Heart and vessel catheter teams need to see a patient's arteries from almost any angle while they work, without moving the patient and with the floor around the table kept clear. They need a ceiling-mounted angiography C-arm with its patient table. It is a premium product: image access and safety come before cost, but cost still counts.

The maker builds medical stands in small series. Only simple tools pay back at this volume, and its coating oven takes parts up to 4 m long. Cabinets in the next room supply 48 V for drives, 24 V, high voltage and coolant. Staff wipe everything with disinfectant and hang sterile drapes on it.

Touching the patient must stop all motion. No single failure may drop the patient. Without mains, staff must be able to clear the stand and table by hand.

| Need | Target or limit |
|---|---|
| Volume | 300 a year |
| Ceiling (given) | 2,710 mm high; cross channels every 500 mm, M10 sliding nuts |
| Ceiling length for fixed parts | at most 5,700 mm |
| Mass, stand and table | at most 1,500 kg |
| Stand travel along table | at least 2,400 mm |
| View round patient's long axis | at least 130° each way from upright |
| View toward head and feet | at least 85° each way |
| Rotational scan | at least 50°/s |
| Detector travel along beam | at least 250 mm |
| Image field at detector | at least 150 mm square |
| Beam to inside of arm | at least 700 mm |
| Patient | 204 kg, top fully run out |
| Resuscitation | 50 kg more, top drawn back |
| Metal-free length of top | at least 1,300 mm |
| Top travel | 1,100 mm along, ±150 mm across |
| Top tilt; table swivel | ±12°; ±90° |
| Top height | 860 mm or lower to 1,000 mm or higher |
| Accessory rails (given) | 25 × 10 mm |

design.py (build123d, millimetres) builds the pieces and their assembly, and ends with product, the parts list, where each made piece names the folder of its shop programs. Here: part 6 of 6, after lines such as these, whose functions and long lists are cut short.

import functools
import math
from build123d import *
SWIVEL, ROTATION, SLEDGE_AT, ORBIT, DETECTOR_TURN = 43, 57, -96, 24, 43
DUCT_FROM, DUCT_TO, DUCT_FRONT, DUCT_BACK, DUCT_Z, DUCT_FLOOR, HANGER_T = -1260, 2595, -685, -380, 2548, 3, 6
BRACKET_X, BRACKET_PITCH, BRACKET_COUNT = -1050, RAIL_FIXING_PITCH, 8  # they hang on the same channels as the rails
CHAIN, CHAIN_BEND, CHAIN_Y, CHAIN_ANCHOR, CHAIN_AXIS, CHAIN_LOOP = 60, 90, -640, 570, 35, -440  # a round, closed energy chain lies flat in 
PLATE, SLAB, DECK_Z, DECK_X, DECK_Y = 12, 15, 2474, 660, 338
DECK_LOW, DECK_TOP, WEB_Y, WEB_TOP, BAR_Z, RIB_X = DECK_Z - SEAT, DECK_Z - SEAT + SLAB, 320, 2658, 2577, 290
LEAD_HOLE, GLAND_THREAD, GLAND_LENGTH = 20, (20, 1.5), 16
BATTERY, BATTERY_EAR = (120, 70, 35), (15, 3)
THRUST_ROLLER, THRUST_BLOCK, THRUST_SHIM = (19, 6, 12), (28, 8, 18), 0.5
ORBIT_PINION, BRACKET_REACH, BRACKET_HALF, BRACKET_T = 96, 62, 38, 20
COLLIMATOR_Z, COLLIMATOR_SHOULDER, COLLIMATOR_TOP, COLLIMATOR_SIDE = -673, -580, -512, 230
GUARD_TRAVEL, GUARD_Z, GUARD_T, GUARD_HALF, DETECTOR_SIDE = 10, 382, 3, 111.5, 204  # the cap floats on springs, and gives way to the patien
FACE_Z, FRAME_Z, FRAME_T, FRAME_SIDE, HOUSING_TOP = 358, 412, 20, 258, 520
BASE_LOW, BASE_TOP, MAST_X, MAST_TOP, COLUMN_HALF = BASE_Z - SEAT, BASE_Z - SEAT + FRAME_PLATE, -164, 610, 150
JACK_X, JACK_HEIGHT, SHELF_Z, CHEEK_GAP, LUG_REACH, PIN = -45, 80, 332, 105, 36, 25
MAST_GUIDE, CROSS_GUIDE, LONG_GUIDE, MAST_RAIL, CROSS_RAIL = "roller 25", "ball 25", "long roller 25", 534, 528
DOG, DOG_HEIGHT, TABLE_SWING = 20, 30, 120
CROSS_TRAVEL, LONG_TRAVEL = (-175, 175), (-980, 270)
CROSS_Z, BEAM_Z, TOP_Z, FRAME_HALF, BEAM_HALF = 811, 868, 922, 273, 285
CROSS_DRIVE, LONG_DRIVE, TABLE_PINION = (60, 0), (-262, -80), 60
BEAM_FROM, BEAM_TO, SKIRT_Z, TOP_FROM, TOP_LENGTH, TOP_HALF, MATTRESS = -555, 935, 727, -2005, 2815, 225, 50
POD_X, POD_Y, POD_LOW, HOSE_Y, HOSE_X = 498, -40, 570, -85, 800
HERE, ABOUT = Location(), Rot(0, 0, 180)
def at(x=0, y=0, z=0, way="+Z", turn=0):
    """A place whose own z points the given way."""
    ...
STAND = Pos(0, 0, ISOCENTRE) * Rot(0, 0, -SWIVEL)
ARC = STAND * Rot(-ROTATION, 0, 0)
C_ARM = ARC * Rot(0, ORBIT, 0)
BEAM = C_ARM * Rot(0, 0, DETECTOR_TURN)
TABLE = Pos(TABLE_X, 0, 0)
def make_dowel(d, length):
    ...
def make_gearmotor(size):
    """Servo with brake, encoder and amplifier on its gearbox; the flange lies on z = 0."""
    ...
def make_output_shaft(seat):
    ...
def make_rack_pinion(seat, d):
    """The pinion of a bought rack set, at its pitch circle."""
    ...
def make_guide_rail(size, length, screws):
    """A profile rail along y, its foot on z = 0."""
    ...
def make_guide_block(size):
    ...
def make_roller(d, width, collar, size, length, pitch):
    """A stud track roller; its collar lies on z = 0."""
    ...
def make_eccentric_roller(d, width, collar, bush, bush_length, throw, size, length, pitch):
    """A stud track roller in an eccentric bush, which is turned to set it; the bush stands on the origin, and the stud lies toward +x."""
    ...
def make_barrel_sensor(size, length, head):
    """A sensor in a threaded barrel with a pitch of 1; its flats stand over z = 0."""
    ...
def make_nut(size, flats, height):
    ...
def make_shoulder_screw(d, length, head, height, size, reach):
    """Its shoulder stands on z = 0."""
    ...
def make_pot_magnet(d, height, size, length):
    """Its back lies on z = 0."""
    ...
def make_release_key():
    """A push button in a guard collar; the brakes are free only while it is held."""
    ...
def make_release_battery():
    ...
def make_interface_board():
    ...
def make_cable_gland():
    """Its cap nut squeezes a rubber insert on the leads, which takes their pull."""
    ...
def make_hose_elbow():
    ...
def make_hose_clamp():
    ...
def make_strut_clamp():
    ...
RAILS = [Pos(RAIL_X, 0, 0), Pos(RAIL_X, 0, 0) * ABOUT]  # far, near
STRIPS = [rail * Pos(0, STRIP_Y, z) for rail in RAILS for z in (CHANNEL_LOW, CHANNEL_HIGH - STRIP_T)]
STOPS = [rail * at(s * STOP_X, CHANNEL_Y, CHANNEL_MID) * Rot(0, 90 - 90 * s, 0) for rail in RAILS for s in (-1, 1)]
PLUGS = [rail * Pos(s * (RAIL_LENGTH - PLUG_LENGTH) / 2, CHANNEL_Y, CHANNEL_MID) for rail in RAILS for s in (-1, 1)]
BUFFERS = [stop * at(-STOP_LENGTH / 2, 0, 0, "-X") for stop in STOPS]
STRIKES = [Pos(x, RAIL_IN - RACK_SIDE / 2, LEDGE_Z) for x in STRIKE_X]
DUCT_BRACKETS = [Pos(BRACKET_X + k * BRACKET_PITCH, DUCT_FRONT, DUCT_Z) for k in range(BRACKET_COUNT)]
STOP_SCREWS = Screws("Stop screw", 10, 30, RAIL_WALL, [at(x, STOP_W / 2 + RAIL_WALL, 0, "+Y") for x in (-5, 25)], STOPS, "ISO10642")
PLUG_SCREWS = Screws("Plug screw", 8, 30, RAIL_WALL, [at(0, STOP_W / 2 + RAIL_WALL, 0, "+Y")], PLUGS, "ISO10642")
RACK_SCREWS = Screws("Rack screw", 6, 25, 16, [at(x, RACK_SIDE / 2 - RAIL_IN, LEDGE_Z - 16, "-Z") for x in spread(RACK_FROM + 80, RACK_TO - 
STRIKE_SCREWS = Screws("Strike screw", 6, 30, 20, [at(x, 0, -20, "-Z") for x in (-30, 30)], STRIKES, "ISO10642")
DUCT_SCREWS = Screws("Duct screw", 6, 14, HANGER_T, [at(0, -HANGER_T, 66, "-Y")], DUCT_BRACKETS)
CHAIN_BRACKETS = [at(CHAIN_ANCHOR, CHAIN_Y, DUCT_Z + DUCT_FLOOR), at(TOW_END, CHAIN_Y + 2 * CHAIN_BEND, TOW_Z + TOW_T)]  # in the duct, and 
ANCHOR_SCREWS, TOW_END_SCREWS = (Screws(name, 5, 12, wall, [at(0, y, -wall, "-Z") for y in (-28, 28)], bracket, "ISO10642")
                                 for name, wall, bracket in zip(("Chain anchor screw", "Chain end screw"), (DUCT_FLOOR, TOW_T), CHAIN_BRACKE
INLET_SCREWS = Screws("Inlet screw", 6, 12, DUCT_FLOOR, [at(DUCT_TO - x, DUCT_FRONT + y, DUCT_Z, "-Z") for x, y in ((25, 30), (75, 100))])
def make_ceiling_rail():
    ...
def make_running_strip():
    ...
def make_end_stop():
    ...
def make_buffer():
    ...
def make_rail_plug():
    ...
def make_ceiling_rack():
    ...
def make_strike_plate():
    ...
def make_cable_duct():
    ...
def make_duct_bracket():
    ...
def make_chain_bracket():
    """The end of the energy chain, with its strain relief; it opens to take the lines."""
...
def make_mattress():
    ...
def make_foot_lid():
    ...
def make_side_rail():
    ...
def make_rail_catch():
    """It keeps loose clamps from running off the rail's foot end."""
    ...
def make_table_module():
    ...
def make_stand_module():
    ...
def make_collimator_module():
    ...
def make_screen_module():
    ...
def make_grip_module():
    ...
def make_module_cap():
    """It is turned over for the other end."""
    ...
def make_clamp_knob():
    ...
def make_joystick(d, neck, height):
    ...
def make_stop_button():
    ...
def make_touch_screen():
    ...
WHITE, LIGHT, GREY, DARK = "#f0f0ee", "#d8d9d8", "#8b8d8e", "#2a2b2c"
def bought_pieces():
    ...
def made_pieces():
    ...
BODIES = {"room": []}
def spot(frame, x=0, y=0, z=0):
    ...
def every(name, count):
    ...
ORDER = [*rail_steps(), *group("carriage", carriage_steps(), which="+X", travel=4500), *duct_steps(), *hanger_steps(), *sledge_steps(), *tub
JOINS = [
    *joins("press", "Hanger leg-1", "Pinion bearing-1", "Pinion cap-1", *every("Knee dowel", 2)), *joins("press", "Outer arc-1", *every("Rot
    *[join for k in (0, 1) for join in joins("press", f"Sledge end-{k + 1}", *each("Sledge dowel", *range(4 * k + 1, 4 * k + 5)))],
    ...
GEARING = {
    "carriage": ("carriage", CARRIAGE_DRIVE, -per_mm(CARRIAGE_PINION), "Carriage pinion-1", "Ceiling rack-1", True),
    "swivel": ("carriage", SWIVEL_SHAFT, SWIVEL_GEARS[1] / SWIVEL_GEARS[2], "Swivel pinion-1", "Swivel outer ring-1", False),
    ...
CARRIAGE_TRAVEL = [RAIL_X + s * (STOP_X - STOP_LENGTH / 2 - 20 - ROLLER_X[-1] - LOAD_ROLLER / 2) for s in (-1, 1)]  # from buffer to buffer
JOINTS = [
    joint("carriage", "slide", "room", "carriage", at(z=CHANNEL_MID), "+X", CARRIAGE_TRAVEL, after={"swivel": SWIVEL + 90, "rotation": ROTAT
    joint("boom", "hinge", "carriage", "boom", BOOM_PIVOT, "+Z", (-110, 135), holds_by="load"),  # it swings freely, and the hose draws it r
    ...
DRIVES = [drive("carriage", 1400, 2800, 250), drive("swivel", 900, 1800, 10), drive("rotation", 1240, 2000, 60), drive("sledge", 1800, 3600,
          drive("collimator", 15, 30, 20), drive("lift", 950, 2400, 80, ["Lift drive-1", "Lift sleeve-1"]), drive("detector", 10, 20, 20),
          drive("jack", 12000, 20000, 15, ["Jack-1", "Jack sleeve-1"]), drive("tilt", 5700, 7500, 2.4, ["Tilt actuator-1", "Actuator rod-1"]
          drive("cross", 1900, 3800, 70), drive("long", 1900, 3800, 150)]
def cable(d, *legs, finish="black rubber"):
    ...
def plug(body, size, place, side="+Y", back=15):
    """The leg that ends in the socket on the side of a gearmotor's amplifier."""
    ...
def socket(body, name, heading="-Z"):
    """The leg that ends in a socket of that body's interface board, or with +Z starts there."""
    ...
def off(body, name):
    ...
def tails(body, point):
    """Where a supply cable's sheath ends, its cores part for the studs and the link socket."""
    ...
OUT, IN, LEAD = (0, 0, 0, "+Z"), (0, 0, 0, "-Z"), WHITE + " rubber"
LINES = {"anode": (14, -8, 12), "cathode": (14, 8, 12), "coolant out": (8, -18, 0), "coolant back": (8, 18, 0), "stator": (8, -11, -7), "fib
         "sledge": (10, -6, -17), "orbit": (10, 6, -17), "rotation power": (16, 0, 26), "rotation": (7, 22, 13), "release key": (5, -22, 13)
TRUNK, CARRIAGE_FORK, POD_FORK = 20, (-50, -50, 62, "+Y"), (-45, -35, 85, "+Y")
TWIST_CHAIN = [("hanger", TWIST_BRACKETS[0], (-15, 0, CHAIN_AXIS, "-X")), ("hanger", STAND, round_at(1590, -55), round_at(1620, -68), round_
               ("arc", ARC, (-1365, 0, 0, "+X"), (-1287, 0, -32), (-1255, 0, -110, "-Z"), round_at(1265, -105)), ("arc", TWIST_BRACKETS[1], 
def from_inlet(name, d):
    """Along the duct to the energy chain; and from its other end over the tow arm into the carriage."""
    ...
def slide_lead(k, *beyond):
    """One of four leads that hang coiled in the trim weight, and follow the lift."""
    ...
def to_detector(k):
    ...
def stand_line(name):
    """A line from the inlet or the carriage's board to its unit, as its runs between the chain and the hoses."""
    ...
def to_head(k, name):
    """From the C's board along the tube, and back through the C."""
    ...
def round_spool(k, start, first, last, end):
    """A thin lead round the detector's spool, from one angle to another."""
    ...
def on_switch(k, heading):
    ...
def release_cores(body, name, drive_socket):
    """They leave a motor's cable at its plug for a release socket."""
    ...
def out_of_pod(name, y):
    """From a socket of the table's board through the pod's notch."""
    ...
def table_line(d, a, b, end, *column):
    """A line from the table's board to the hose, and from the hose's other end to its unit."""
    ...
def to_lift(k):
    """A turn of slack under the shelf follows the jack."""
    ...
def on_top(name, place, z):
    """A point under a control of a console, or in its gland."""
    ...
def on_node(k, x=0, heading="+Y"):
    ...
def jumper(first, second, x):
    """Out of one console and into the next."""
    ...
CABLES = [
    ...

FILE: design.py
    cable(CHAIN, ("room", CHAIN_BRACKETS[0], (-15, 0, CHAIN_AXIS, "-X")),  # the energy chain
          ("room", Pos(CHAIN_LOOP, CHAIN_Y + CHAIN_BEND, DUCT_Z + DUCT_FLOOR + CHAIN / 2), *[(x, -CHAIN_BEND, 0, "-X") for x in (300, 0)], (-CHAIN_BEND, 0, 0, "+Y")),
          ("carriage", Pos(CHAIN_LOOP, CHAIN_Y + CHAIN_BEND, DUCT_Z + DUCT_FLOOR + CHAIN / 2), *[(x, CHAIN_BEND, 0, "+X") for x in (0, 300)]),
          ("carriage", CHAIN_BRACKETS[1], (-15, 0, CHAIN_AXIS, "+X")), finish=DARK + " plastic"),
    cable(CHAIN, *TWIST_CHAIN, finish=DARK + " plastic"),
    *[cable(20, ("room", place, (0, 0, INLET_PLUG + 300, "-Z"), (0, 0, INLET_PLUG, "-Z"))) for place in INLET_PLUGS],  # from the cabinets
    from_inlet("trunk", TRUNK)[0],
    cable(TRUNK, *from_inlet("trunk", TRUNK)[1], ("carriage", HERE, (RIB_X, -20, 2552, "-X"), (0, -60, 2555), (-RIB_X, -50, 2564, "-X")), ("carriage", CARRIAGE_BOARD, CARRIAGE_FORK)),
    *tails("carriage", CARRIAGE_FORK),
    *[run for name in LINES for run in stand_line(name)],
    cable(10, off("carriage", "drive 1"), ("carriage", HERE, (-395, -100, 2568), (-RIB_X, -105, 2545, "+X"), (120, -130, 2535)), plug("carriage", 90, SWIVEL_DRIVE, "-Y")),
    cable(10, off("carriage", "drive 2"), ("carriage", HERE, (-395, -10, 2575), (-RIB_X, 0, 2575, "+X"), (RIB_X, 25, 2575, "+X"), (400, -60, 2608)), plug("carriage", 60, CARRIAGE_DRIVE)),
    *[cable(4, off("carriage", f"switch {k + 1}"), ("carriage", HERE, (-RIB_X, 57 + 12 * k, 2528, "+X"), (RIB_X, 78 - 8 * k, 2528, "+X"), (440, 130 - 20 * k, 2680)),
            ("carriage", switch, (0, -100, 12, "+Y"), (0, -60, 12, "+Y"))) for k, switch in enumerate(LIMIT_SWITCHES)],
    cable(5, off("carriage", "battery"), ("carriage", HERE, (-470, -60, 2552), (-450, -140, 2530)), ("carriage", CARRIAGE_BATTERY, (-30, BATTERY[1] / 2, 20, "-Y"))),
    *[release_cores("carriage", f"free {k}", f"drive {k}") for k in (1, 2)],
    cable(6, off("C", "drive 5"), ("C", C_ARM, (285, 110, -770), (180, 122, -775), (70, 112, -800)), plug("C", 36, COLLIMATOR_DRIVE, "+X")),
    cable(6, *to_head(0, "drive 1"), *slide_lead(0, ("slide", C_ARM, (-70, 56, 600), (-40, 20, 594, "-Y")))),
    cable(6, *to_head(1, "drive 2"), *slide_lead(1, ("slide", C_ARM, (-50, 58, 612), (10, 30, 624)), plug("slide", 36, DETECTOR_DRIVE, "-X"))),
    cable(6, *to_head(2, "unit 1"), *to_detector(2)),
    cable(5, off("C", "unit 2"), ("C", C_ARM, (318, -30, -800), (290, -105, -752), (180, -130, -745), (10, -135, -738), (-60, -132, -722), (-92, -102, -714), (-55, -76, -718)),  # its loop follows the collimator's turn
          ("collimator", TURNED_RINGS[0], (-50, -62, 5), (-20, -68, 4)), ("collimator", TURNED_RINGS[0] * COLLIMATOR_WAY, IN, (0, 0, 21 - COLLIMATOR_SEAT, "-Z"))),
    cable(2, ("collimator", BEAM * COLLIMATOR_KEY, (0, 0, 0, "-Z"), (0, 0, -17.5, "-Z"))),
    cable(0.5, ("collimator", BEAM, (57, 0, COLLIMATOR_TOP + 1, "-X"), (53, 0, COLLIMATOR_TOP - CAP_WALL - 1, "-Z"))),  # the flat tails of the safety edges
    *[cable(0.5, ("C", C_ARM, (330, y, -723), (326, 0, -735)), socket("C", "unit 3")) for y in (-0.3, 0.3)],
    cable(4, ("detector", BEAM * NODE_WAY, (0, 0, -10 - FRAME_T, "+Z"), OUT), ("detector", DETECTOR_NODE, (-16, -35, 22), (-10, -12, 6, "+Y"))),
    *[round_spool(k, ("detector", key, IN, (0, 0, -8, "-Z")), 90 * k - 90, 66, ("detector", DETECTOR_NODE, (3 * k - 12, 0, 12, "-Z"))) for k, key in enumerate(DETECTOR_KEYS)],
    cable(2, ("detector", BEAM * NODE_WAY, (-2.5, 1, 0, "+Z")), ("detector", BEAM, (-15, 80, 461)), on_switch(1, "-Z")),  # the guard's pair leaves the detector's cable, and runs from switch to switch
    *[round_spool(5, on_switch(k, "+Z"), 90 * k + 20, 90 * k + 110, on_switch(k + 1, "-Z")) for k in (1, 2, 3)],
    cable(0.5, on_switch(0, "+Z"), ("detector", BEAM, (117, 26, HOUSING_RIM + 6), (FRAME_SIDE / 2 - 6, 15, HOUSING_RIM - 0.4, "+X"), (FRAME_SIDE / 2, 15, HOUSING_RIM - 0.4, "+X"))),  # and ends in the safety edge
    *table_line(12, -5, -9, ("cross frame", TABLE_BOARD, POD_FORK), ("column", TABLE, (70, -75, 112), (*SUPPLY_WAY, BASE_TOP, "-Z")), ("room", TABLE, (*SUPPLY_WAY, 0, "-Z"))),
    *tails("cross frame", POD_FORK),
    *table_line(10, 6, 0, socket("cross frame", "drive 2"), ("column", TABLE * at(JACK_X + 185, 0, BASE_TOP + 48, "+Y"), (0, 0, -8, "+Z"), OUT)),
    *table_line(10, -6, 2, socket("cross frame", "drive 3"), *to_lift(0), ("lift", TABLE, (60, 20, 480)), ("actuator", ACTUATOR, (-30, 66, 190, "+X"))),
    *table_line(10, 6, -11, socket("cross frame", "drive 4"), *to_lift(1), ("lift", TABLE, (70, -20, 560), (130, 110, 660)), plug("tilt head", 60, CROSS_MOTOR, "-Y")),
    *table_line(4, -4, 11, socket("cross frame", "swivel brake"), ("column", TABLE, (70, -45, 100), (SUPPLY_WAY[0] + 2, SUPPLY_WAY[1] - 9, BASE_TOP - 4, "-Z"), (16, -BRAKE_BORE / 2 + 4, 42))),
    *table_line(4, 4, 10, socket("cross frame", "unit 2"), ("column", TABLE * READ_HEAD, (0, 0, READ_HEAD_SIZE[2], "-Z"))),
    cable(10, off("cross frame", "drive 1"), ("cross frame", TABLE, (445, 5, 765), (410, -28, 790), (376, -36, 808), (318, -12, 828), (CABLE_NOTCH[0] - 4, 0, CROSS_TOP + CLIP[0] / 2 + CLIP[1], "-X")),
          *[("cross frame", clip, (0, 0, CLIP[0] / 2 + CLIP[1], "-X")) for clip in CLIPS[::-1]],
          ("cross frame", TABLE, (-290, 0, CROSS_TOP + 7, "-X"), (-332, 8, 816), (-345, 50, 772)), plug("cross frame", 60, LONG_MOTOR)),
    cable(5, *out_of_pod("battery", 10), ("cross frame", TABLE, (655, 10, 822)), ("cross frame", TABLE_BATTERY, (-50, BATTERY[1] / 2, 20, "-Y"))),
    cable(4, *out_of_pod("release key", 4), ("cross frame", TABLE, (660, -5, 805), (645, 150, 780)), ("cross frame", TABLE * TABLE_KEY, (0, 0, -40, "+Z"), (0, 0, -22, "+Z"))),
    release_cores("cross frame", "free 1", "drive 4"),
    cable(4, *out_of_pod("free 2", -4), ("cross frame", LEVEL_SWITCH, (-8, 12, 6, "-Y"))),
    cable(4, *out_of_pod("drive 1", -10), ("cross frame", LEVEL_SWITCH, (8, 12, 6, "-Y"))),
    *[run for n, (name, plug_in, k, bow) in enumerate((("collimator", "consoles", 6, ((-120, -385, 768), (30, -360, 722))), ("screen", "unit 1", -6, ((-25, -385, 770), (45, -360, 730))))) for run in (
        cable(9, ("top", CONSOLE_NODES[n], (0, 0, 12, "+Z"), (0, -30, 40, "-Y")), ("top", CONSOLES[name] * LEAD_PORT, (k / 3, 0, -15, "+Z"), (k / 3, 0, GLAND_LENGTH, "+Z")), ("top", TABLE, *bow),
              ("cross frame", TABLE, (228, -305, 586 + k), (455, -310, 470 + k), (640, -270, 400 + k), (735, -130, 385 + k), (700, -10, 440 + k), (570, POD_Y + 3 * k, 505)),
              ("cross frame", TABLE * POD_PORTS[n], (0, 0, 6, "-Z")), finish=LEAD),  # 1.2 m more of it lies on the reel, of which the long slide draws 1.0 at most
        cable(9, ("cross frame", TABLE * REEL_SEAT, (46, -3 * k, 25, "-Z")), socket("cross frame", plug_in), finish=LEAD))],
    cable(3, on_top("table", STICK, -14), on_top("table", BUTTON, -20)),  # the cores of each joystick join those of its stop button in one lead
    cable(4, on_top("table", BUTTON, -20), *jumper("table", "stand", 4), on_top("stand", BUTTON, -20), finish=LEAD),
    cable(3, on_top("stand", BUTTON, -20), on_top("stand", STICK, -14)),
    cable(4, on_top("stand", BUTTON, -20), *jumper("stand", "collimator", 4.5), on_node(0, -14), finish=LEAD),
    *[cable(3, on_top("collimator", stick, -14), on_node(0, 4 * k + 8)) for k, stick in enumerate(SMALL_STICKS)],
    cable(4, on_top("grip", STICK, -14), *jumper("grip", "screen", -4.5), on_node(1, 14), finish=LEAD),
    cable(4, on_node(1, -14, "-Y"), ("top", CONSOLES["screen"] * STICK, (0, 0, -15, "+Z"), OUT)),
]


if __name__ == "__main__":
    assembly = Compound(children=[
        *[place * make_ceiling_rail() for place in RAILS],  # Ceiling rail
        *[place * make_running_strip() for place in STRIPS],  # Running strip
        *[place * make_end_stop() for place in STOPS],  # End stop
        *[place * make_buffer() for place in BUFFERS],  # Buffer
        *[place * make_rail_plug() for place in PLUGS],  # Rail plug
        HERE * make_ceiling_rack(),  # Ceiling rack-1
        *[place * make_strike_plate() for place in STRIKES],  # Strike plate
        HERE * make_cable_duct(),  # Cable duct-1
        *[place * make_duct_bracket() for place in DUCT_BRACKETS],  # Duct bracket
        HERE * make_supply_inlet(),  # Supply inlet-1
        *STOP_SCREWS.copies(),  # Stop screw
        *PLUG_SCREWS.copies(),  # Plug screw
        *RACK_SCREWS.copies(),  # Rack screw
        *STRIKE_SCREWS.copies(),  # Strike screw
        *DUCT_SCREWS.copies(),  # Duct screw
        *INLET_SCREWS.copies(),  # Inlet screw
        *[place * make_chain_bracket() for place in (*CHAIN_BRACKETS, *TWIST_BRACKETS)],  # Chain bracket
        *LEG_ANCHOR_SCREWS.copies(),  # Leg anchor screw
        *ARC_ANCHOR_SCREWS.copies(),  # Arc anchor screw
        *ANCHOR_SCREWS.copies(),  # Chain anchor screw
        *TOW_END_SCREWS.copies(),  # Chain end screw
        HERE * make_tow_arm(),  # Tow arm-1
        *TOW_SCREWS.copies(),  # Tow arm screw
        HERE * make_carriage_deck(),  # Carriage deck-1
        *[place * make_carriage_web() for place in BOTH],  # Carriage web
        *[place * make_carriage_rib() for place in RIBS],  # Carriage rib
        *[place * make_guide_bar() for place in BOTH],  # Guide bar
        HERE * make_motor_tie(),  # Motor tie-1
        *[place * make_roller(*KR_52) for place in LOAD_ROLLERS],  # Load roller
        *[place * at(z=-PLATE, way="-Z") * make_nut(20, 30, 10) for place in LOAD_ROLLERS],  # Roller nut
        *[place * make_eccentric_roller(*KRE_26) for place in SIDE_ROLLERS],  # Side roller
        *[place * at(KRE_26[5], 0, -PLATE, "-Z") * make_nut(10, 16, 5) for place in SIDE_ROLLERS],  # Side roller nut
        CARRIAGE_DRIVE * make_gearmotor(60),  # Carriage gearmotor-1
        CARRIAGE_DRIVE * make_output_shaft("stand"),  # Carriage motor shaft-1
        CARRIAGE_DRIVE * make_rack_pinion("stand", CARRIAGE_PINION),  # Carriage pinion-1
        SWIVEL_DRIVE * make_gearmotor(90),  # Swivel gearmotor-1
        SWIVEL_SHAFT * make_output_shaft("large"),  # Swivel motor shaft-1
        SWIVEL_SHAFT * make_swivel_pinion(),  # Swivel pinion-1
        *[place * make_limit_switch() for place in LIMIT_SWITCHES],  # Limit switch
        *[place * make_interface_board() for place in (CARRIAGE_BOARD, TUBE_BOARD, TABLE_BOARD)],  # Interface board
        *[place * make_carriage_cover() for place in BOTH],  # Carriage cover
        OUTLET * make_outlet_cap(),  # Outlet cap-1
        DAVIT * make_davit(),  # Davit-1
        BOOM_PIVOT * make_shoulder_screw(*BOOM_SCREW),  # Boom pivot-1
        BOOM_PIVOT * make_boom_hub(),  # Boom hub-1
        BOOM * make_hose_boom(),  # Hose boom-1
        *[place * make_hose_clamp() for place in BOOM_CLAMPS],  # Hose clamp
        *[place * make_hose_elbow() for place in ELBOWS],  # Hose elbow
        *ELBOW_SCREWS.copies(),  # Elbow screw
        HERE * make_swivel_inner_ring(),  # Swivel inner ring-1
        STAND * make_swivel_outer_ring(),  # Swivel outer ring-1
        *CARRIAGE_MOTOR_SCREWS.copies(),  # Carriage motor screw
        *CARRIAGE_END_SCREW.copies(),  # Carriage pinion screw
        *SWIVEL_MOTOR_SCREWS.copies(),  # Swivel motor screw
        *SWIVEL_END_SCREW.copies(),  # Swivel pinion screw
        *SWIVEL_INNER_SCREWS.copies(),  # Swivel inner screw
        *SWIVEL_OUTER_SCREWS.copies(),  # Swivel outer screw
        *CARRIAGE_POSTS.copies(),  # Carriage board standoff
        *CARRIAGE_BOARD_SCREWS.copies(),  # Carriage board screw
        *HOOD_POSTS.copies(),  # Carriage cover standoff
        *HOOD_SCREWS.copies(),  # Carriage cover screw
        *SWITCH_SCREWS.copies(),  # Limit switch screw
        *BLANK_SCREWS.copies(),  # Outlet cap screw
        *[place * make_nut(4, 7, 3.2) for place in BLANK_NUTS],  # Outlet cap nut
        OUTLET_PLATE * make_outlet_plate(),  # Outlet plate-1
        *OUTLET_POSTS.copies(),  # Outlet plate standoff
        *OUTLET_SCREWS.copies(),  # Outlet plate screw
        *[place * make_release_battery() for place in (CARRIAGE_BATTERY, TABLE_BATTERY)],  # Release battery
        *CARRIAGE_BATTERY_SCREWS.copies(),  # Carriage battery screw
        *[place * make_release_key() for place in (STAND * STAND_KEY, TABLE * TABLE_KEY)],  # Release key
        DAVIT_PORT * make_blind_grommet(),  # Blind grommet-1
        *DAVIT_SCREWS.copies(),  # Davit screw
        *DAVIT_CLAMP_SCREW.copies(),  # Davit clamp screw
        *BOOM_CLAMP_SCREW.copies(),  # Boom clamp screw
        STAND * make_top_arm(),  # Top arm-1
        STAND * make_arm_lid(),  # Arm lid-1
        STAND * make_hub_cover(),  # Hub cover-1
        STAND * make_hanger_leg(),  # Hanger leg-1
        STAND * make_leg_panel(),  # Leg panel-1
        STAND * make_leg_hatch(),  # Leg hatch-1
        STAND * make_rotation_outer_ring(),  # Rotation outer ring-1
        ARC * make_rotation_inner_ring(),  # Rotation inner ring-1
        ARC * AXIS * make_rotation_wheel(),  # Rotation wheel-1
        STAND * AXIS * make_drive_plate(),  # Drive plate-1
        PINION_BEARING * make_spacer(NEEDLE[1], NEEDLE[0] + 0.02, NEEDLE[2]),  # Pinion bearing-1
        PINION_CAP * make_disc(NEEDLE[1], NEEDLE_CAP),  # Pinion cap-1
        LINER * make_axis_liner(),  # Axis liner-1
        *LINER_SCREWS.copies(),  # Axis liner screw
        *KNEE_DOWELS.copies(),  # Knee dowel
        ROTATION_DRIVE * make_gearmotor(92),  # Rotation gearmotor-1
        ROTATION_SHAFT * make_output_shaft("heavy"),  # Rotation motor shaft-1
        ROTATION_SHAFT * make_rotation_pinion(),  # Rotation pinion-1
        *KNEE_SCREWS.copies(),  # Knee screw
        *LID_SCREWS.copies(),  # Arm lid screw
        *HUB_SCREWS.copies(),  # Hub cover screw
        *PANEL_SCREWS.copies(),  # Leg panel screw
        *BEARING_SCREWS.copies(),  # Rotation bearing screw
        *WHEEL_SCREWS.copies(),  # Rotation wheel screw
        *WHEEL_DOWELS.copies(),  # Rotation wheel dowel

        *ROTATION_MOTOR_SCREWS.copies(),  # Rotation motor screw
        *ROTATION_END_SCREW.copies(),  # Rotation pinion screw
        *DRIVE_PLATE_SCREWS.copies(),  # Drive plate screw
        *HATCH_SCREWS.copies(),  # Hatch screw
        ARC * make_outer_arc(),  # Outer arc-1
        PORT_PLUG * make_port_plug(),  # Port plug-1
        *[place * make_arc_track() for place in ARC_TRACKS],  # Arc track
        ARC * make_arc_rack(),  # Arc rack-1
        *ARC_TRACK_SCREWS.copies(),  # Arc track screw
        *ARC_RACK_SCREWS.copies(),  # Arc rack screw
        *[place * make_sledge_side() for place in SIDES],  # Sledge side
        *[place * make_sledge_end() for place in ENDS],  # Sledge end
        *[place * make_motor_bracket() for place in ORBIT_DRIVES],  # Motor bracket
        *[place * make_cheek_cover() for place in SIDES],  # Cheek cover
        *[place * make_lip_cover() for place in SIDES],  # Lip cover
        *[place * make_hose_barrel() for place in SIDES],  # Hose barrel
        *[side * roller * make_eccentric_roller(*KRE_35) for side in SIDES for roller in C_ROLLERS],  # C roller
        *[side * roller * make_eccentric_roller(*KRE_35) for side in SIDES for roller in ARC_ROLLERS],  # Arc roller
        *[place * make_thrust_block() for place in THRUST_BLOCKS],  # Thrust block
        *[place * make_thrust_shim() for place in THRUST_BLOCKS],  # Thrust shim
        *[place * at(0, -THRUST_PIN / 2, THRUST_AXLE, "+Y") * make_dowel(THRUST_ROLLER[1], THRUST_PIN) for place in THRUST_BLOCKS],  # Thrust pin
        *[place * make_spacer(*THRUST_ROLLER) for place in THRUST_ROLLERS],  # Thrust roller
        *THRUST_SCREWS.copies(),  # Thrust block screw
        *[place * make_track_wiper() for place in WIPERS],  # Track wiper
        *WIPER_SCREWS.copies(),  # Wiper screw
        *[place * make_spacer(*LOCK_WASHER) for place in LOCK_WASHERS],  # Lock washer
        *[place * at(z=LOCK_WASHER[2]) * make_nut(16, 24, 8) for place in LOCK_WASHERS],  # Lock nut
        ORBIT_DRIVE * make_gearmotor(80),  # Orbit gearmotor-1
        ORBIT_DRIVE * make_output_shaft("orbit"),  # Orbit motor shaft-1
        ORBIT_DRIVE * make_rack_pinion("orbit", ORBIT_PINION),  # Orbit pinion-1
        SLEDGE_DRIVE * make_gearmotor(80),  # Sledge gearmotor-1
        SLEDGE_DRIVE * make_output_shaft("orbit"),  # Sledge motor shaft-1
        SLEDGE_DRIVE * make_rack_pinion("orbit", ORBIT_PINION),  # Sledge pinion-1
        *SIDE_SCREWS.copies(),  # Sledge screw
        *CHEEK_SCREWS.copies(),  # Cheek cover screw
        *LIP_SCREWS.copies(),  # Lip cover screw
        *SIDE_DOWELS.copies(),  # Sledge dowel
        *BRACKET_DOWELS.copies(),  # Motor bracket dowel
        *BARREL_SCREWS.copies(),  # Barrel screw
        *ORBIT_MOTOR_SCREWS.copies(),  # Orbit motor screw
        *ORBIT_END_SCREW.copies(),  # Orbit pinion screw
        *SLEDGE_END_SCREW.copies(),  # Sledge pinion screw
        *BRACKET_SCREWS.copies(),  # Motor bracket screw
        C_ARM * make_c_arm(),  # C arm-1
        *[place * make_c_track() for place in C_TRACKS],  # C track
        C_ARM * make_c_rack(),  # C rack-1
        C_ARM * SOCKET * make_hose_socket(),  # Hose socket-1
        *C_TRACK_SCREWS.copies(),  # C track screw
        *C_RACK_SCREWS.copies(),  # C rack screw
        *TUBE_END_SCREWS.copies(),  # Tube bracket screw
        *HEAD_END_SCREWS.copies(),  # Head plate screw
        C_ARM * make_tube_bracket(),  # Tube bracket-1
        C_ARM * make_x_ray_tube(),  # X-ray tube-1
        C_ARM * make_port_cone(),  # Port cone-1
        *CONE_SCREWS.copies(),  # Port cone screw
        C_ARM * make_collimator_plate(),  # Collimator plate-1
        C_ARM * make_near_tube_cover(),  # Near tube cover-1
        C_ARM * make_far_tube_cover(),  # Far tube cover-1
        C_ARM * make_near_tube_bumper(),  # Near tube bumper-1
        C_ARM * make_far_tube_bumper(),  # Far tube bumper-1
        *[place * make_turning_outer_ring() for place in RINGS],  # Turning outer ring
        *[place * make_turning_inner_ring() for place in TURNED_RINGS],  # Turning inner ring
        TURNED_RINGS[0] * make_collimator_wheel(),  # Collimator wheel-1
        BEAM * make_collimator(),  # Collimator-1
        BEAM * make_collimator_cover(),  # Collimator cover-1
        BEAM * COLLIMATOR_KEY * make_detector_key(),  # Collimator key-1
        BEAM * make_collimator_bumper(),  # Collimator bumper-1
        COLLIMATOR_DRIVE * make_gearmotor(36),  # Collimator gearmotor-1
        COLLIMATOR_SHAFT * make_output_shaft("small"),  # Collimator motor shaft-1
        DETECTOR_DRIVE * make_gearmotor(36),  # Detector gearmotor-1
        DETECTOR_SHAFT * make_output_shaft("small"),  # Detector motor shaft-1
        *[place * make_turning_pinion() for place in (COLLIMATOR_SHAFT, DETECTOR_SHAFT)],  # Turning pinion
        *TUBE_SCREWS.copies(),  # Tube screw
        *PORT_SCREWS.copies(),  # Collimator plate screw
        *TUBE_POSTS.copies(),  # C board standoff
        *TUBE_BOARD_SCREWS.copies(),  # C board screw
        *COVER_POSTS.copies(),  # Tube cover standoff
        *TUBE_COVER_SCREWS.copies(),  # Tube cover screw
        *COLLIMATOR_RING_SCREWS.copies(),  # Collimator ring screw
        *COLLIMATOR_HUB_SCREWS.copies(),  # Collimator hub screw
        *COLLIMATOR_MOTOR_SCREWS.copies(),  # Collimator motor screw
        *COLLIMATOR_END_SCREW.copies(),  # Collimator pinion screw
        *COLLIMATOR_SCREWS.copies(),  # Collimator screw
        *COLLIMATOR_COVER_SCREWS.copies(),  # Collimator cover screw
        C_ARM * make_head_plate(),  # Head plate-1
        C_ARM * make_head_flange(),  # Head flange-1
        *[place * make_head_rib() for place in HEAD_RIBS],  # Head rib
        C_ARM * make_lift_tray(),  # Lift tray-1
        C_ARM * make_lift_bellows(),  # Lift bellows-1
        *TRAY_SCREWS.copies(),  # Lift tray screw
        C_ARM * make_trim_weight(),  # Trim weight-1
        C_ARM * make_near_head_cover(),  # Near head cover-1
        C_ARM * make_far_head_cover(),  # Far head cover-1
        C_ARM * make_slide_plate(),  # Slide plate-1
        C_ARM * make_slide_cover(),  # Slide cover-1
        C_ARM * make_lift_drive(),  # Lift drive-1
        C_ARM * make_lift_nut(),  # Lift nut-1
        *[place * make_guide_rail("ball 15", LIFT_RAIL, LIFT_RAIL_SCREWS) for place in LIFT_RAILS],  # Lift rail
        *[place * make_guide_block("ball 15") for place in LIFT_BLOCKS],  # Lift block
        C_ARM * LIFT_DRIVE * make_drive_sleeve(*LIFT_SLEEVE),  # Lift sleeve-1
        C_ARM * LIFT_DRIVE * make_ball_screw(*LIFT_SCREW),  # Lift ball screw-1
        LIFT_PIN * make_dowel(CROSS_PIN, LIFT_SLEEVE[0]),  # Cross pin-1
        *LIFT_CATCH.copies(),  # Lift catch screw
        TURNED_RINGS[1] * make_detector_spool(),  # Detector spool-1
        BEAM * make_detector_frame(),  # Detector frame-1
        BEAM * make_flat_detector(),  # Flat detector-1
        BEAM * make_scatter_grid(),  # Scatter grid-1
        BEAM * make_detector_bumper(),  # Detector bumper-1
        BEAM * make_detector_cap(),  # Detector cap-1
        BEAM * make_guard_ring(),  # Guard ring-1
        *[BEAM * place * make_shoulder_screw(*GUARD_PIN) for place in GUARD_PINS],  # Guard pin
        *[BEAM * place * make_spacer(*GUARD_SPRING) for place in GUARD_PINS],  # Guard spring
        *[BEAM * place * make_guard_switch() for place in GUARD_SWITCHES],  # Guard switch
        *[BEAM * place * make_dowel(PLUNGER_D, PLUNGER_LENGTH) for place in PLUNGERS],  # Guard plunger
        *GUARD_POSTS.copies(),  # Detector cap standoff
        *GUARD_STOPS.copies(),  # Guard stop
        *[BEAM * place * make_pot_magnet(*MAGNET) for place in CAP_MAGNETS],  # Cap magnet
        *[BEAM * place * at(z=MAGNET[1]) * make_disc(*KEEPER) for place in CAP_MAGNETS],  # Cap keeper
        *[place * make_input_node() for place in (DETECTOR_NODE, *CONSOLE_NODES)],  # Input node
        BEAM * make_detector_housing(),  # Detector housing-1
        *[place * make_detector_key() for place in DETECTOR_KEYS],  # Detector key
        *LIFT_RAIL_SCREWS.copies(),  # Lift rail screw
        *LIFT_BLOCK_SCREWS.copies(),  # Lift block screw
        *LIFT_NUT_SCREWS.copies(),  # Lift nut screw
        *LIFT_DRIVE_SCREWS.copies(),  # Lift drive screw
        *WEIGHT_SCREWS.copies(),  # Trim weight screw
        *HEAD_COVER_SCREWS.copies(),  # Head cover screw
        *SLIDE_COVER_SCREWS.copies(),  # Slide cover screw
        *DETECTOR_RING_SCREWS.copies(),  # Detector ring screw
        *DETECTOR_HUB_SCREWS.copies(),  # Detector hub screw
        *DETECTOR_MOTOR_SCREWS.copies(),  # Detector motor screw
        *DETECTOR_END_SCREW.copies(),  # Detector pinion screw
        *SPOOL_SCREWS.copies(),  # Spool screw
        *DETECTOR_SCREWS.copies(),  # Detector screw
        *HOUSING_POSTS.copies(),  # Detector housing standoff
        *HOUSING_SCREWS.copies(),  # Detector housing screw
        *[BEAM * place * make_pot_magnet(*MAGNET) for place in GRID_MAGNETS],  # Grid magnet
        *[BEAM * place * at(z=MAGNET[1]) * make_disc(*KEEPER) for place in GRID_MAGNETS],  # Grid keeper
        TABLE * make_floor_plate(),  # Floor plate-1
        TABLE * make_near_foot_cover(),  # Near foot cover-1
        TABLE * make_far_foot_cover(),  # Far foot cover-1
        *FOOT_POSTS.copies(),  # Foot cover standoff
        *FOOT_COVER_SCREWS.copies(),  # Foot cover screw
        TABLE * at(z=FOOT_RING_TOP) * make_spacer(SCALE_RING[1], SCALE_RING[0], SCALE_RING[2]),  # Swivel encoder ring-1
        TABLE * READ_HEAD * make_barrel_sensor(*READ_HEAD_SIZE),  # Swivel encoder head-1
        TABLE * make_foot_outer_ring(),  # Foot outer ring-1
        TABLE * make_foot_inner_ring(),  # Foot inner ring-1
        TABLE * make_brake_armature(),  # Brake armature-1
        TABLE * make_brake_magnet(),  # Brake magnet-1
        TABLE * make_column_base(),  # Column base-1
        TABLE * make_mast(),  # Mast-1
        TABLE * make_jack(),  # Jack-1
        TABLE * make_jack_nut(),  # Jack nut-1
        TABLE * make_rear_panel(),  # Rear panel-1
        TABLE * make_front_panel(),  # Front panel-1
        TABLE * make_front_shroud(),  # Front shroud-1
        TABLE * make_rear_shroud(),  # Rear shroud-1
        TABLE * make_bellows(),  # Bellows-1
        TABLE * CROSS_DOG * make_stop_dog(),  # Stop dog-1
        *SWING_SCREW.copies(),  # Swivel stop screw
        *[place * make_column_side() for place in COLUMN_SIDES],  # Column side
        *[place * make_guide_rail(MAST_GUIDE, MAST_RAIL, MAST_RAIL_SCREWS) for place in MAST_RAILS],  # Mast rail
        *[place * make_guide_block(MAST_GUIDE) for place in MAST_BLOCKS],  # Mast block
        TABLE * JACK * make_drive_sleeve(*JACK_SLEEVE),  # Jack sleeve-1
        TABLE * JACK * make_ball_screw(*JACK_SCREW),  # Jack ball screw-1
        *JACK_CATCH.copies(),  # Jack catch screw
        JACK_CROSS_PIN * make_dowel(CROSS_PIN, JACK_PIN),  # Jack pin-1
        *[place * make_hose_gland() for place in (TABLE * COLUMN_GLAND, TABLE * FRAME_GLAND)],  # Hose gland
        *FOOT_OUTER_SCREWS.copies(),  # Foot ring screw
        *FOOT_INNER_SCREWS.copies(),  # Column screw
        *ARMATURE_SCREWS.copies(),  # Armature screw
        *BRAKE_SCREWS.copies(),  # Brake screw
        *MAST_RAIL_SCREWS.copies(),  # Mast rail screw
        *MAST_BLOCK_SCREWS.copies(),  # Mast block screw
        *JACK_SCREWS.copies(),  # Jack screw
        *JACK_NUT_SCREWS.copies(),  # Jack nut screw
        *COLUMN_GLAND_SCREWS.copies(),  # Column gland screw
        *REAR_POSTS.copies(),  # Rear panel standoff
        *REAR_SCREWS.copies(),  # Rear panel screw
        *FRONT_POSTS.copies(),  # Front panel standoff
        *FRONT_SCREWS.copies(),  # Front panel screw
        *SHROUD_POSTS.copies(),  # Shroud standoff
        *SHROUD_SCREWS.copies(),  # Shroud screw
        TABLE * make_lift_back(),  # Lift back-1
        *[place * make_lift_cheek() for place in LIFT_CHEEKS],  # Lift cheek
        TABLE * make_lift_shelf(),  # Lift shelf-1
        *[place * make_lug() for place in (*HEAD_LUGS, *SHELF_LUGS)],  # Lug
        *[place * make_pivot_pin() for place in PINS],  # Pivot pin
        *[place * Pos(0, 0, -CHEEK_T / 2) * make_spacer(PIN + 5, PIN + 0.04, CHEEK_T) for place in PINS[:2]],  # Pivot bush
        ACTUATOR * make_tilt_actuator(),  # Tilt actuator-1
        ACTUATOR * Pos(0, 0, ACTUATOR_LENGTH) * make_actuator_rod(),  # Actuator rod-1
        TABLE * make_tilt_plate(),  # Tilt plate-1
        *[place * make_guide_rail(CROSS_GUIDE, CROSS_RAIL, CROSS_RAIL_SCREWS) for place in CROSS_RAILS],  # Cross rail
        *[place * make_guide_block(CROSS_GUIDE) for place in CROSS_BLOCKS],  # Cross block
        CROSS_MOTOR * make_gearmotor(60),  # Cross gearmotor-1
        CROSS_MOTOR * make_output_shaft("cross"),  # Cross motor shaft-1
        CROSS_MOTOR * make_rack_pinion("cross", TABLE_PINION),  # Cross pinion-1
        *TILT_PIN_SCREWS.copies(),  # Tilt pin screw
        *ANCHOR_PIN_SCREW.copies(),  # Anchor pin screw
        *CROSS_RAIL_SCREWS.copies(),  # Cross rail screw
        *CROSS_BLOCK_SCREWS.copies(),  # Cross block screw
        *CROSS_MOTOR_SCREWS.copies(),  # Cross motor screw
        *CROSS_END_SCREW.copies(),  # Cross pinion screw
        TABLE * make_cross_plate(),  # Cross plate-1
        *[place * make_cross_rib() for place in CROSS_RIBS],  # Cross rib
        *CROSS_STOP_SCREWS.copies(),  # Cross stop screw
        TABLE * make_cross_rack(),  # Cross rack-1
        TABLE * make_cross_cover(),  # Cross cover-1
        TABLE * make_end_panel(),  # End panel-1
        TABLE * make_electronics_pod(),  # Electronics pod-1
        TABLE * REEL_SEAT * make_lead_reel(),  # Lead reel-1
        *REEL_POSTS.copies(),  # Lead reel standoff
        *REEL_SCREWS.copies(),  # Lead reel screw
        *TABLE_BATTERY_SCREWS.copies(),  # Table battery screw
        LEVEL_SWITCH * make_input_node(),  # Level switch-1
        *[place * make_cable_clip() for place in CLIPS],  # Cable clip
        *CLIP_SCREWS.copies(),  # Cable clip screw
        TABLE * STRUT * make_hose_strut(),  # Hose strut-1
        *[place * make_nut(STRUT_D, 18, 6) for place in STRUT_NUTS],  # Strut nut
        TABLE_CLAMP * make_strut_clamp(),  # Strut clamp-1
        *PINCH_SCREW.copies(),  # Strut clamp screw
        *[place * make_nut(5, 8, 4.7) for place in SHORT_RAIL_NUTS],  # Short rail nut

        *[place * make_short_rail() for place in SHORT_RAILS],  # Short rail
        *[place * make_end_rail() for place in (LOW_RAIL, HIGH_RAIL)],  # End rail
        *[place * make_guide_rail(LONG_GUIDE, BEAM_TO - BEAM_FROM, LONG_RAIL_SCREWS) for place in LONG_RAILS],  # Long rail
        *[place * make_guide_block(LONG_GUIDE) for place in LONG_BLOCKS],  # Long block
        LONG_MOTOR * make_gearmotor(60),  # Long gearmotor-1
        LONG_MOTOR * make_output_shaft("long"),  # Long motor shaft-1
        LONG_MOTOR * make_rack_pinion("long", TABLE_PINION),  # Long pinion-1
        *CROSS_RACK_SCREWS.copies(),  # Cross rack screw
        *LONG_BLOCK_SCREWS.copies(),  # Long block screw
        *LONG_MOTOR_SCREWS.copies(),  # Long motor screw
        *LONG_END_SCREW.copies(),  # Long pinion screw
        *CROSS_COVER_SCREWS.copies(),  # Cross cover screw
        *POD_SCREWS.copies(),  # Pod screw
        *TABLE_POSTS.copies(),  # Table board standoff
        *TABLE_BOARD_SCREWS.copies(),  # Table board screw
        *GLAND_POSTS.copies(),  # Frame gland standoff
        *GLAND_SCREWS.copies(),  # Frame gland screw
        *CUFF_SCREWS.copies(),  # Hose cuff screw
        *SKIRT_SCREWS.copies(),  # Skirt screw
        *SHORT_RAIL_SCREWS.copies(),  # Short rail screw
        *[place * make_low_post() for place in LOW_POSTS],  # Low post
        *LOW_POST_SCREWS.copies(),  # Low post screw
        *LOW_RAIL_SCREWS.copies(),  # Low rail screw
        *[place * make_high_post() for place in HIGH_POSTS],  # High post
        *HIGH_POST_SCREWS.copies(),  # High post screw
        *HIGH_RAIL_SCREWS.copies(),  # High rail screw
        *[place * make_spacer(*SHORT_SPACER) for place in SHORT_RAIL_SPACERS],  # Short rail spacer
        TABLE * make_near_beam(),  # Near beam-1
        TABLE * make_far_beam(),  # Far beam-1
        TABLE * make_long_rack(),  # Long rack-1
        TABLE * make_tabletop(),  # Tabletop-1
        TABLE * make_mattress(),  # Mattress-1
        TABLE * make_foot_lid(),  # Foot lid-1
        *[place * make_side_rail() for place in SIDE_RAILS],  # Side rail
        *[place * make_spacer(*SIDE_SPACER) for place in SIDE_RAIL_SPACERS],  # Side rail spacer
        CONSOLES["table"] * make_table_module(),  # Table module-1
        CONSOLES["stand"] * make_stand_module(),  # Stand module-1
        CONSOLES["collimator"] * make_collimator_module(),  # Collimator module-1
        CONSOLES["screen"] * make_screen_module(),  # Screen module-1
        CONSOLES["grip"] * make_grip_module(),  # Grip module-1
        *[place * make_module_cap() for place in MODULE_CAPS],  # Module cap
        *[place * make_clamp_knob() for place in KNOBS],  # Clamp knob
        CONSOLES["table"] * STICK * make_joystick(58, 34, 52),  # Table joystick-1
        CONSOLES["stand"] * STICK * make_joystick(26, 22, 72),  # Stand joystick-1
        CONSOLES["grip"] * STICK * make_joystick(56, 36, 80),  # Panning grip-1
        *[CONSOLES["collimator"] * place * make_joystick(16, 12, 34) for place in SMALL_STICKS],  # Blade joystick
        *[CONSOLES[name] * BUTTON * make_stop_button() for name in ("table", "stand")],  # Emergency stop button
        CONSOLES["screen"] * make_touch_screen(),  # Touch screen-1
        *[console * LEAD_PORT * make_cable_gland() for console in CONSOLES.values()],  # Module gland
        *CAP_SCREWS.copies(),  # Module cap screw
        *[place * make_rail_catch() for place in RAIL_CATCHES],  # Rail catch
        *CATCH_SCREWS.copies(),  # Rail catch screw
        *LONG_RAIL_SCREWS.copies(),  # Long rail screw
        *LONG_RACK_SCREWS.copies(),  # Long rack screw
        *LONG_STOP_SCREWS.copies(),  # Long stop screw
        *TOP_SCREWS.copies(),  # Tabletop screw
        *SIDE_RAIL_SCREWS.copies(),  # Side rail screw
        *FOOT_LID_SCREWS.copies(),  # Foot lid screw
    ])

    product = {
        "name": "Ceiling-mounted angiography C-arm robot with patient table",
        "yearly": 300,
        "pieces": made_pieces() | bought_pieces(),
        "bodies": BODIES,
        "joins": JOINS,
        "joints": JOINTS,
        "stops": [{"joint": "table swivel", "at": s * TABLE_SWING, "between": ["Swivel stop screw-1", "Floor plate-1"]} for s in (-1, 1)]
        + [{"joint": "cross", "at": end, "between": [f"Cross stop screw-{k + 1}", "Stop dog-1"]} for k, end in enumerate(CROSS_TRAVEL)]
        + [{"joint": "long", "at": end, "between": [f"Long stop screw-{k + 1}", "Cross rib-1"]} for k, end in enumerate(LONG_TRAVEL)]
        + [{"joint": "guard", "at": end, "between": pair} for end, pair in ((0, ["Guard ring-1", "Guard pin-1"]), (GUARD_TRAVEL, ["Guard ring-1", "Guard stop-1"]))]
        + [{"joint": "carriage", "at": end, "between": [f"Load roller-{roller}", f"Buffer-{k}"]} for end, roller, k in zip(CARRIAGE_TRAVEL, (1, 4), (1, 2))],
        "loops": [{"between": ["rod", "tilt head"], "at": spot(TABLE * ROD_EYE), "axis": [0, 1, 0]}],
        "couples": [{"follows": f"{axis} motor", "drive": axis, "ratio": ratio, "between": [pinion, wheel], **({"unit": True} if as_set else {})} for axis, (_, _, ratio, pinion, wheel, as_set) in GEARING.items()],
        "followers": [{"joint": f"plunger {k}", "between": [f"Guard plunger-{k}", "Guard ring-1"], "toward": -1} for k in (1, 2, 3, 4)],
        "slings": [["Bellows-1", "column", "tilt head"], ["Lift bellows-1", "C", "slide"]],
        "springs": [{"copy": f"Guard spring-{k + 1}", "from": ["detector", spot(BEAM * pin)], "to": ["guard", spot(BEAM * pin, z=GUARD_SPRING[2])]} for k, pin in enumerate(GUARD_PINS)],
        "drives": DRIVES,
        "tools": [{"on": "Flat detector-1", "at": spot(BEAM, z=FACE_Z), "payload_kg": 0}, {"on": "Tabletop-1", "at": spot(TABLE, -1100, 0, TOP_Z), "payload_kg": 204}],
        "cables": CABLES,
        "tolerances": {"together": [["Top arm", "Hanger leg"], ["Rotation wheel", "Outer arc"], ["Sledge side", "Sledge end"], ["Sledge end", "Motor bracket"]]},
        "order": ORDER,
        "show": [{"move": {"swivel": SWIVEL, "boom": 35, "rotation": ROTATION, "orbit": -ORBIT, "detector": -DETECTOR_TURN, "collimator": -DETECTOR_TURN}, "seconds": 1.2},
                 {"move": {"carriage": 250, "jack": 100, "long": 120, "cross": 20, "lift": -40}, "seconds": 0.8},
                 {"move": {"rotation": ROTATION - 100}, "seconds": 0.9},
                 {"move": {"rotation": ROTATION + 100}, "seconds": 1.6, "steady": True},
                 {"move": {"rotation": ROTATION, "orbit": -4, "sledge": 8}, "seconds": 1},
                 {"move": {"carriage": 500, "orbit": -ORBIT - 10, "sledge": -8, "tilt": 3}, "seconds": 1}],
        "stands": False,
        "mounted": [*every("Ceiling rail", 2), *every("Duct bracket", BRACKET_COUNT), "Floor plate-1"],
        "spec": {"grams": 1350000, "volts": 48},  # the mass is an estimate: stand 900 kg, table 450 kg
    }
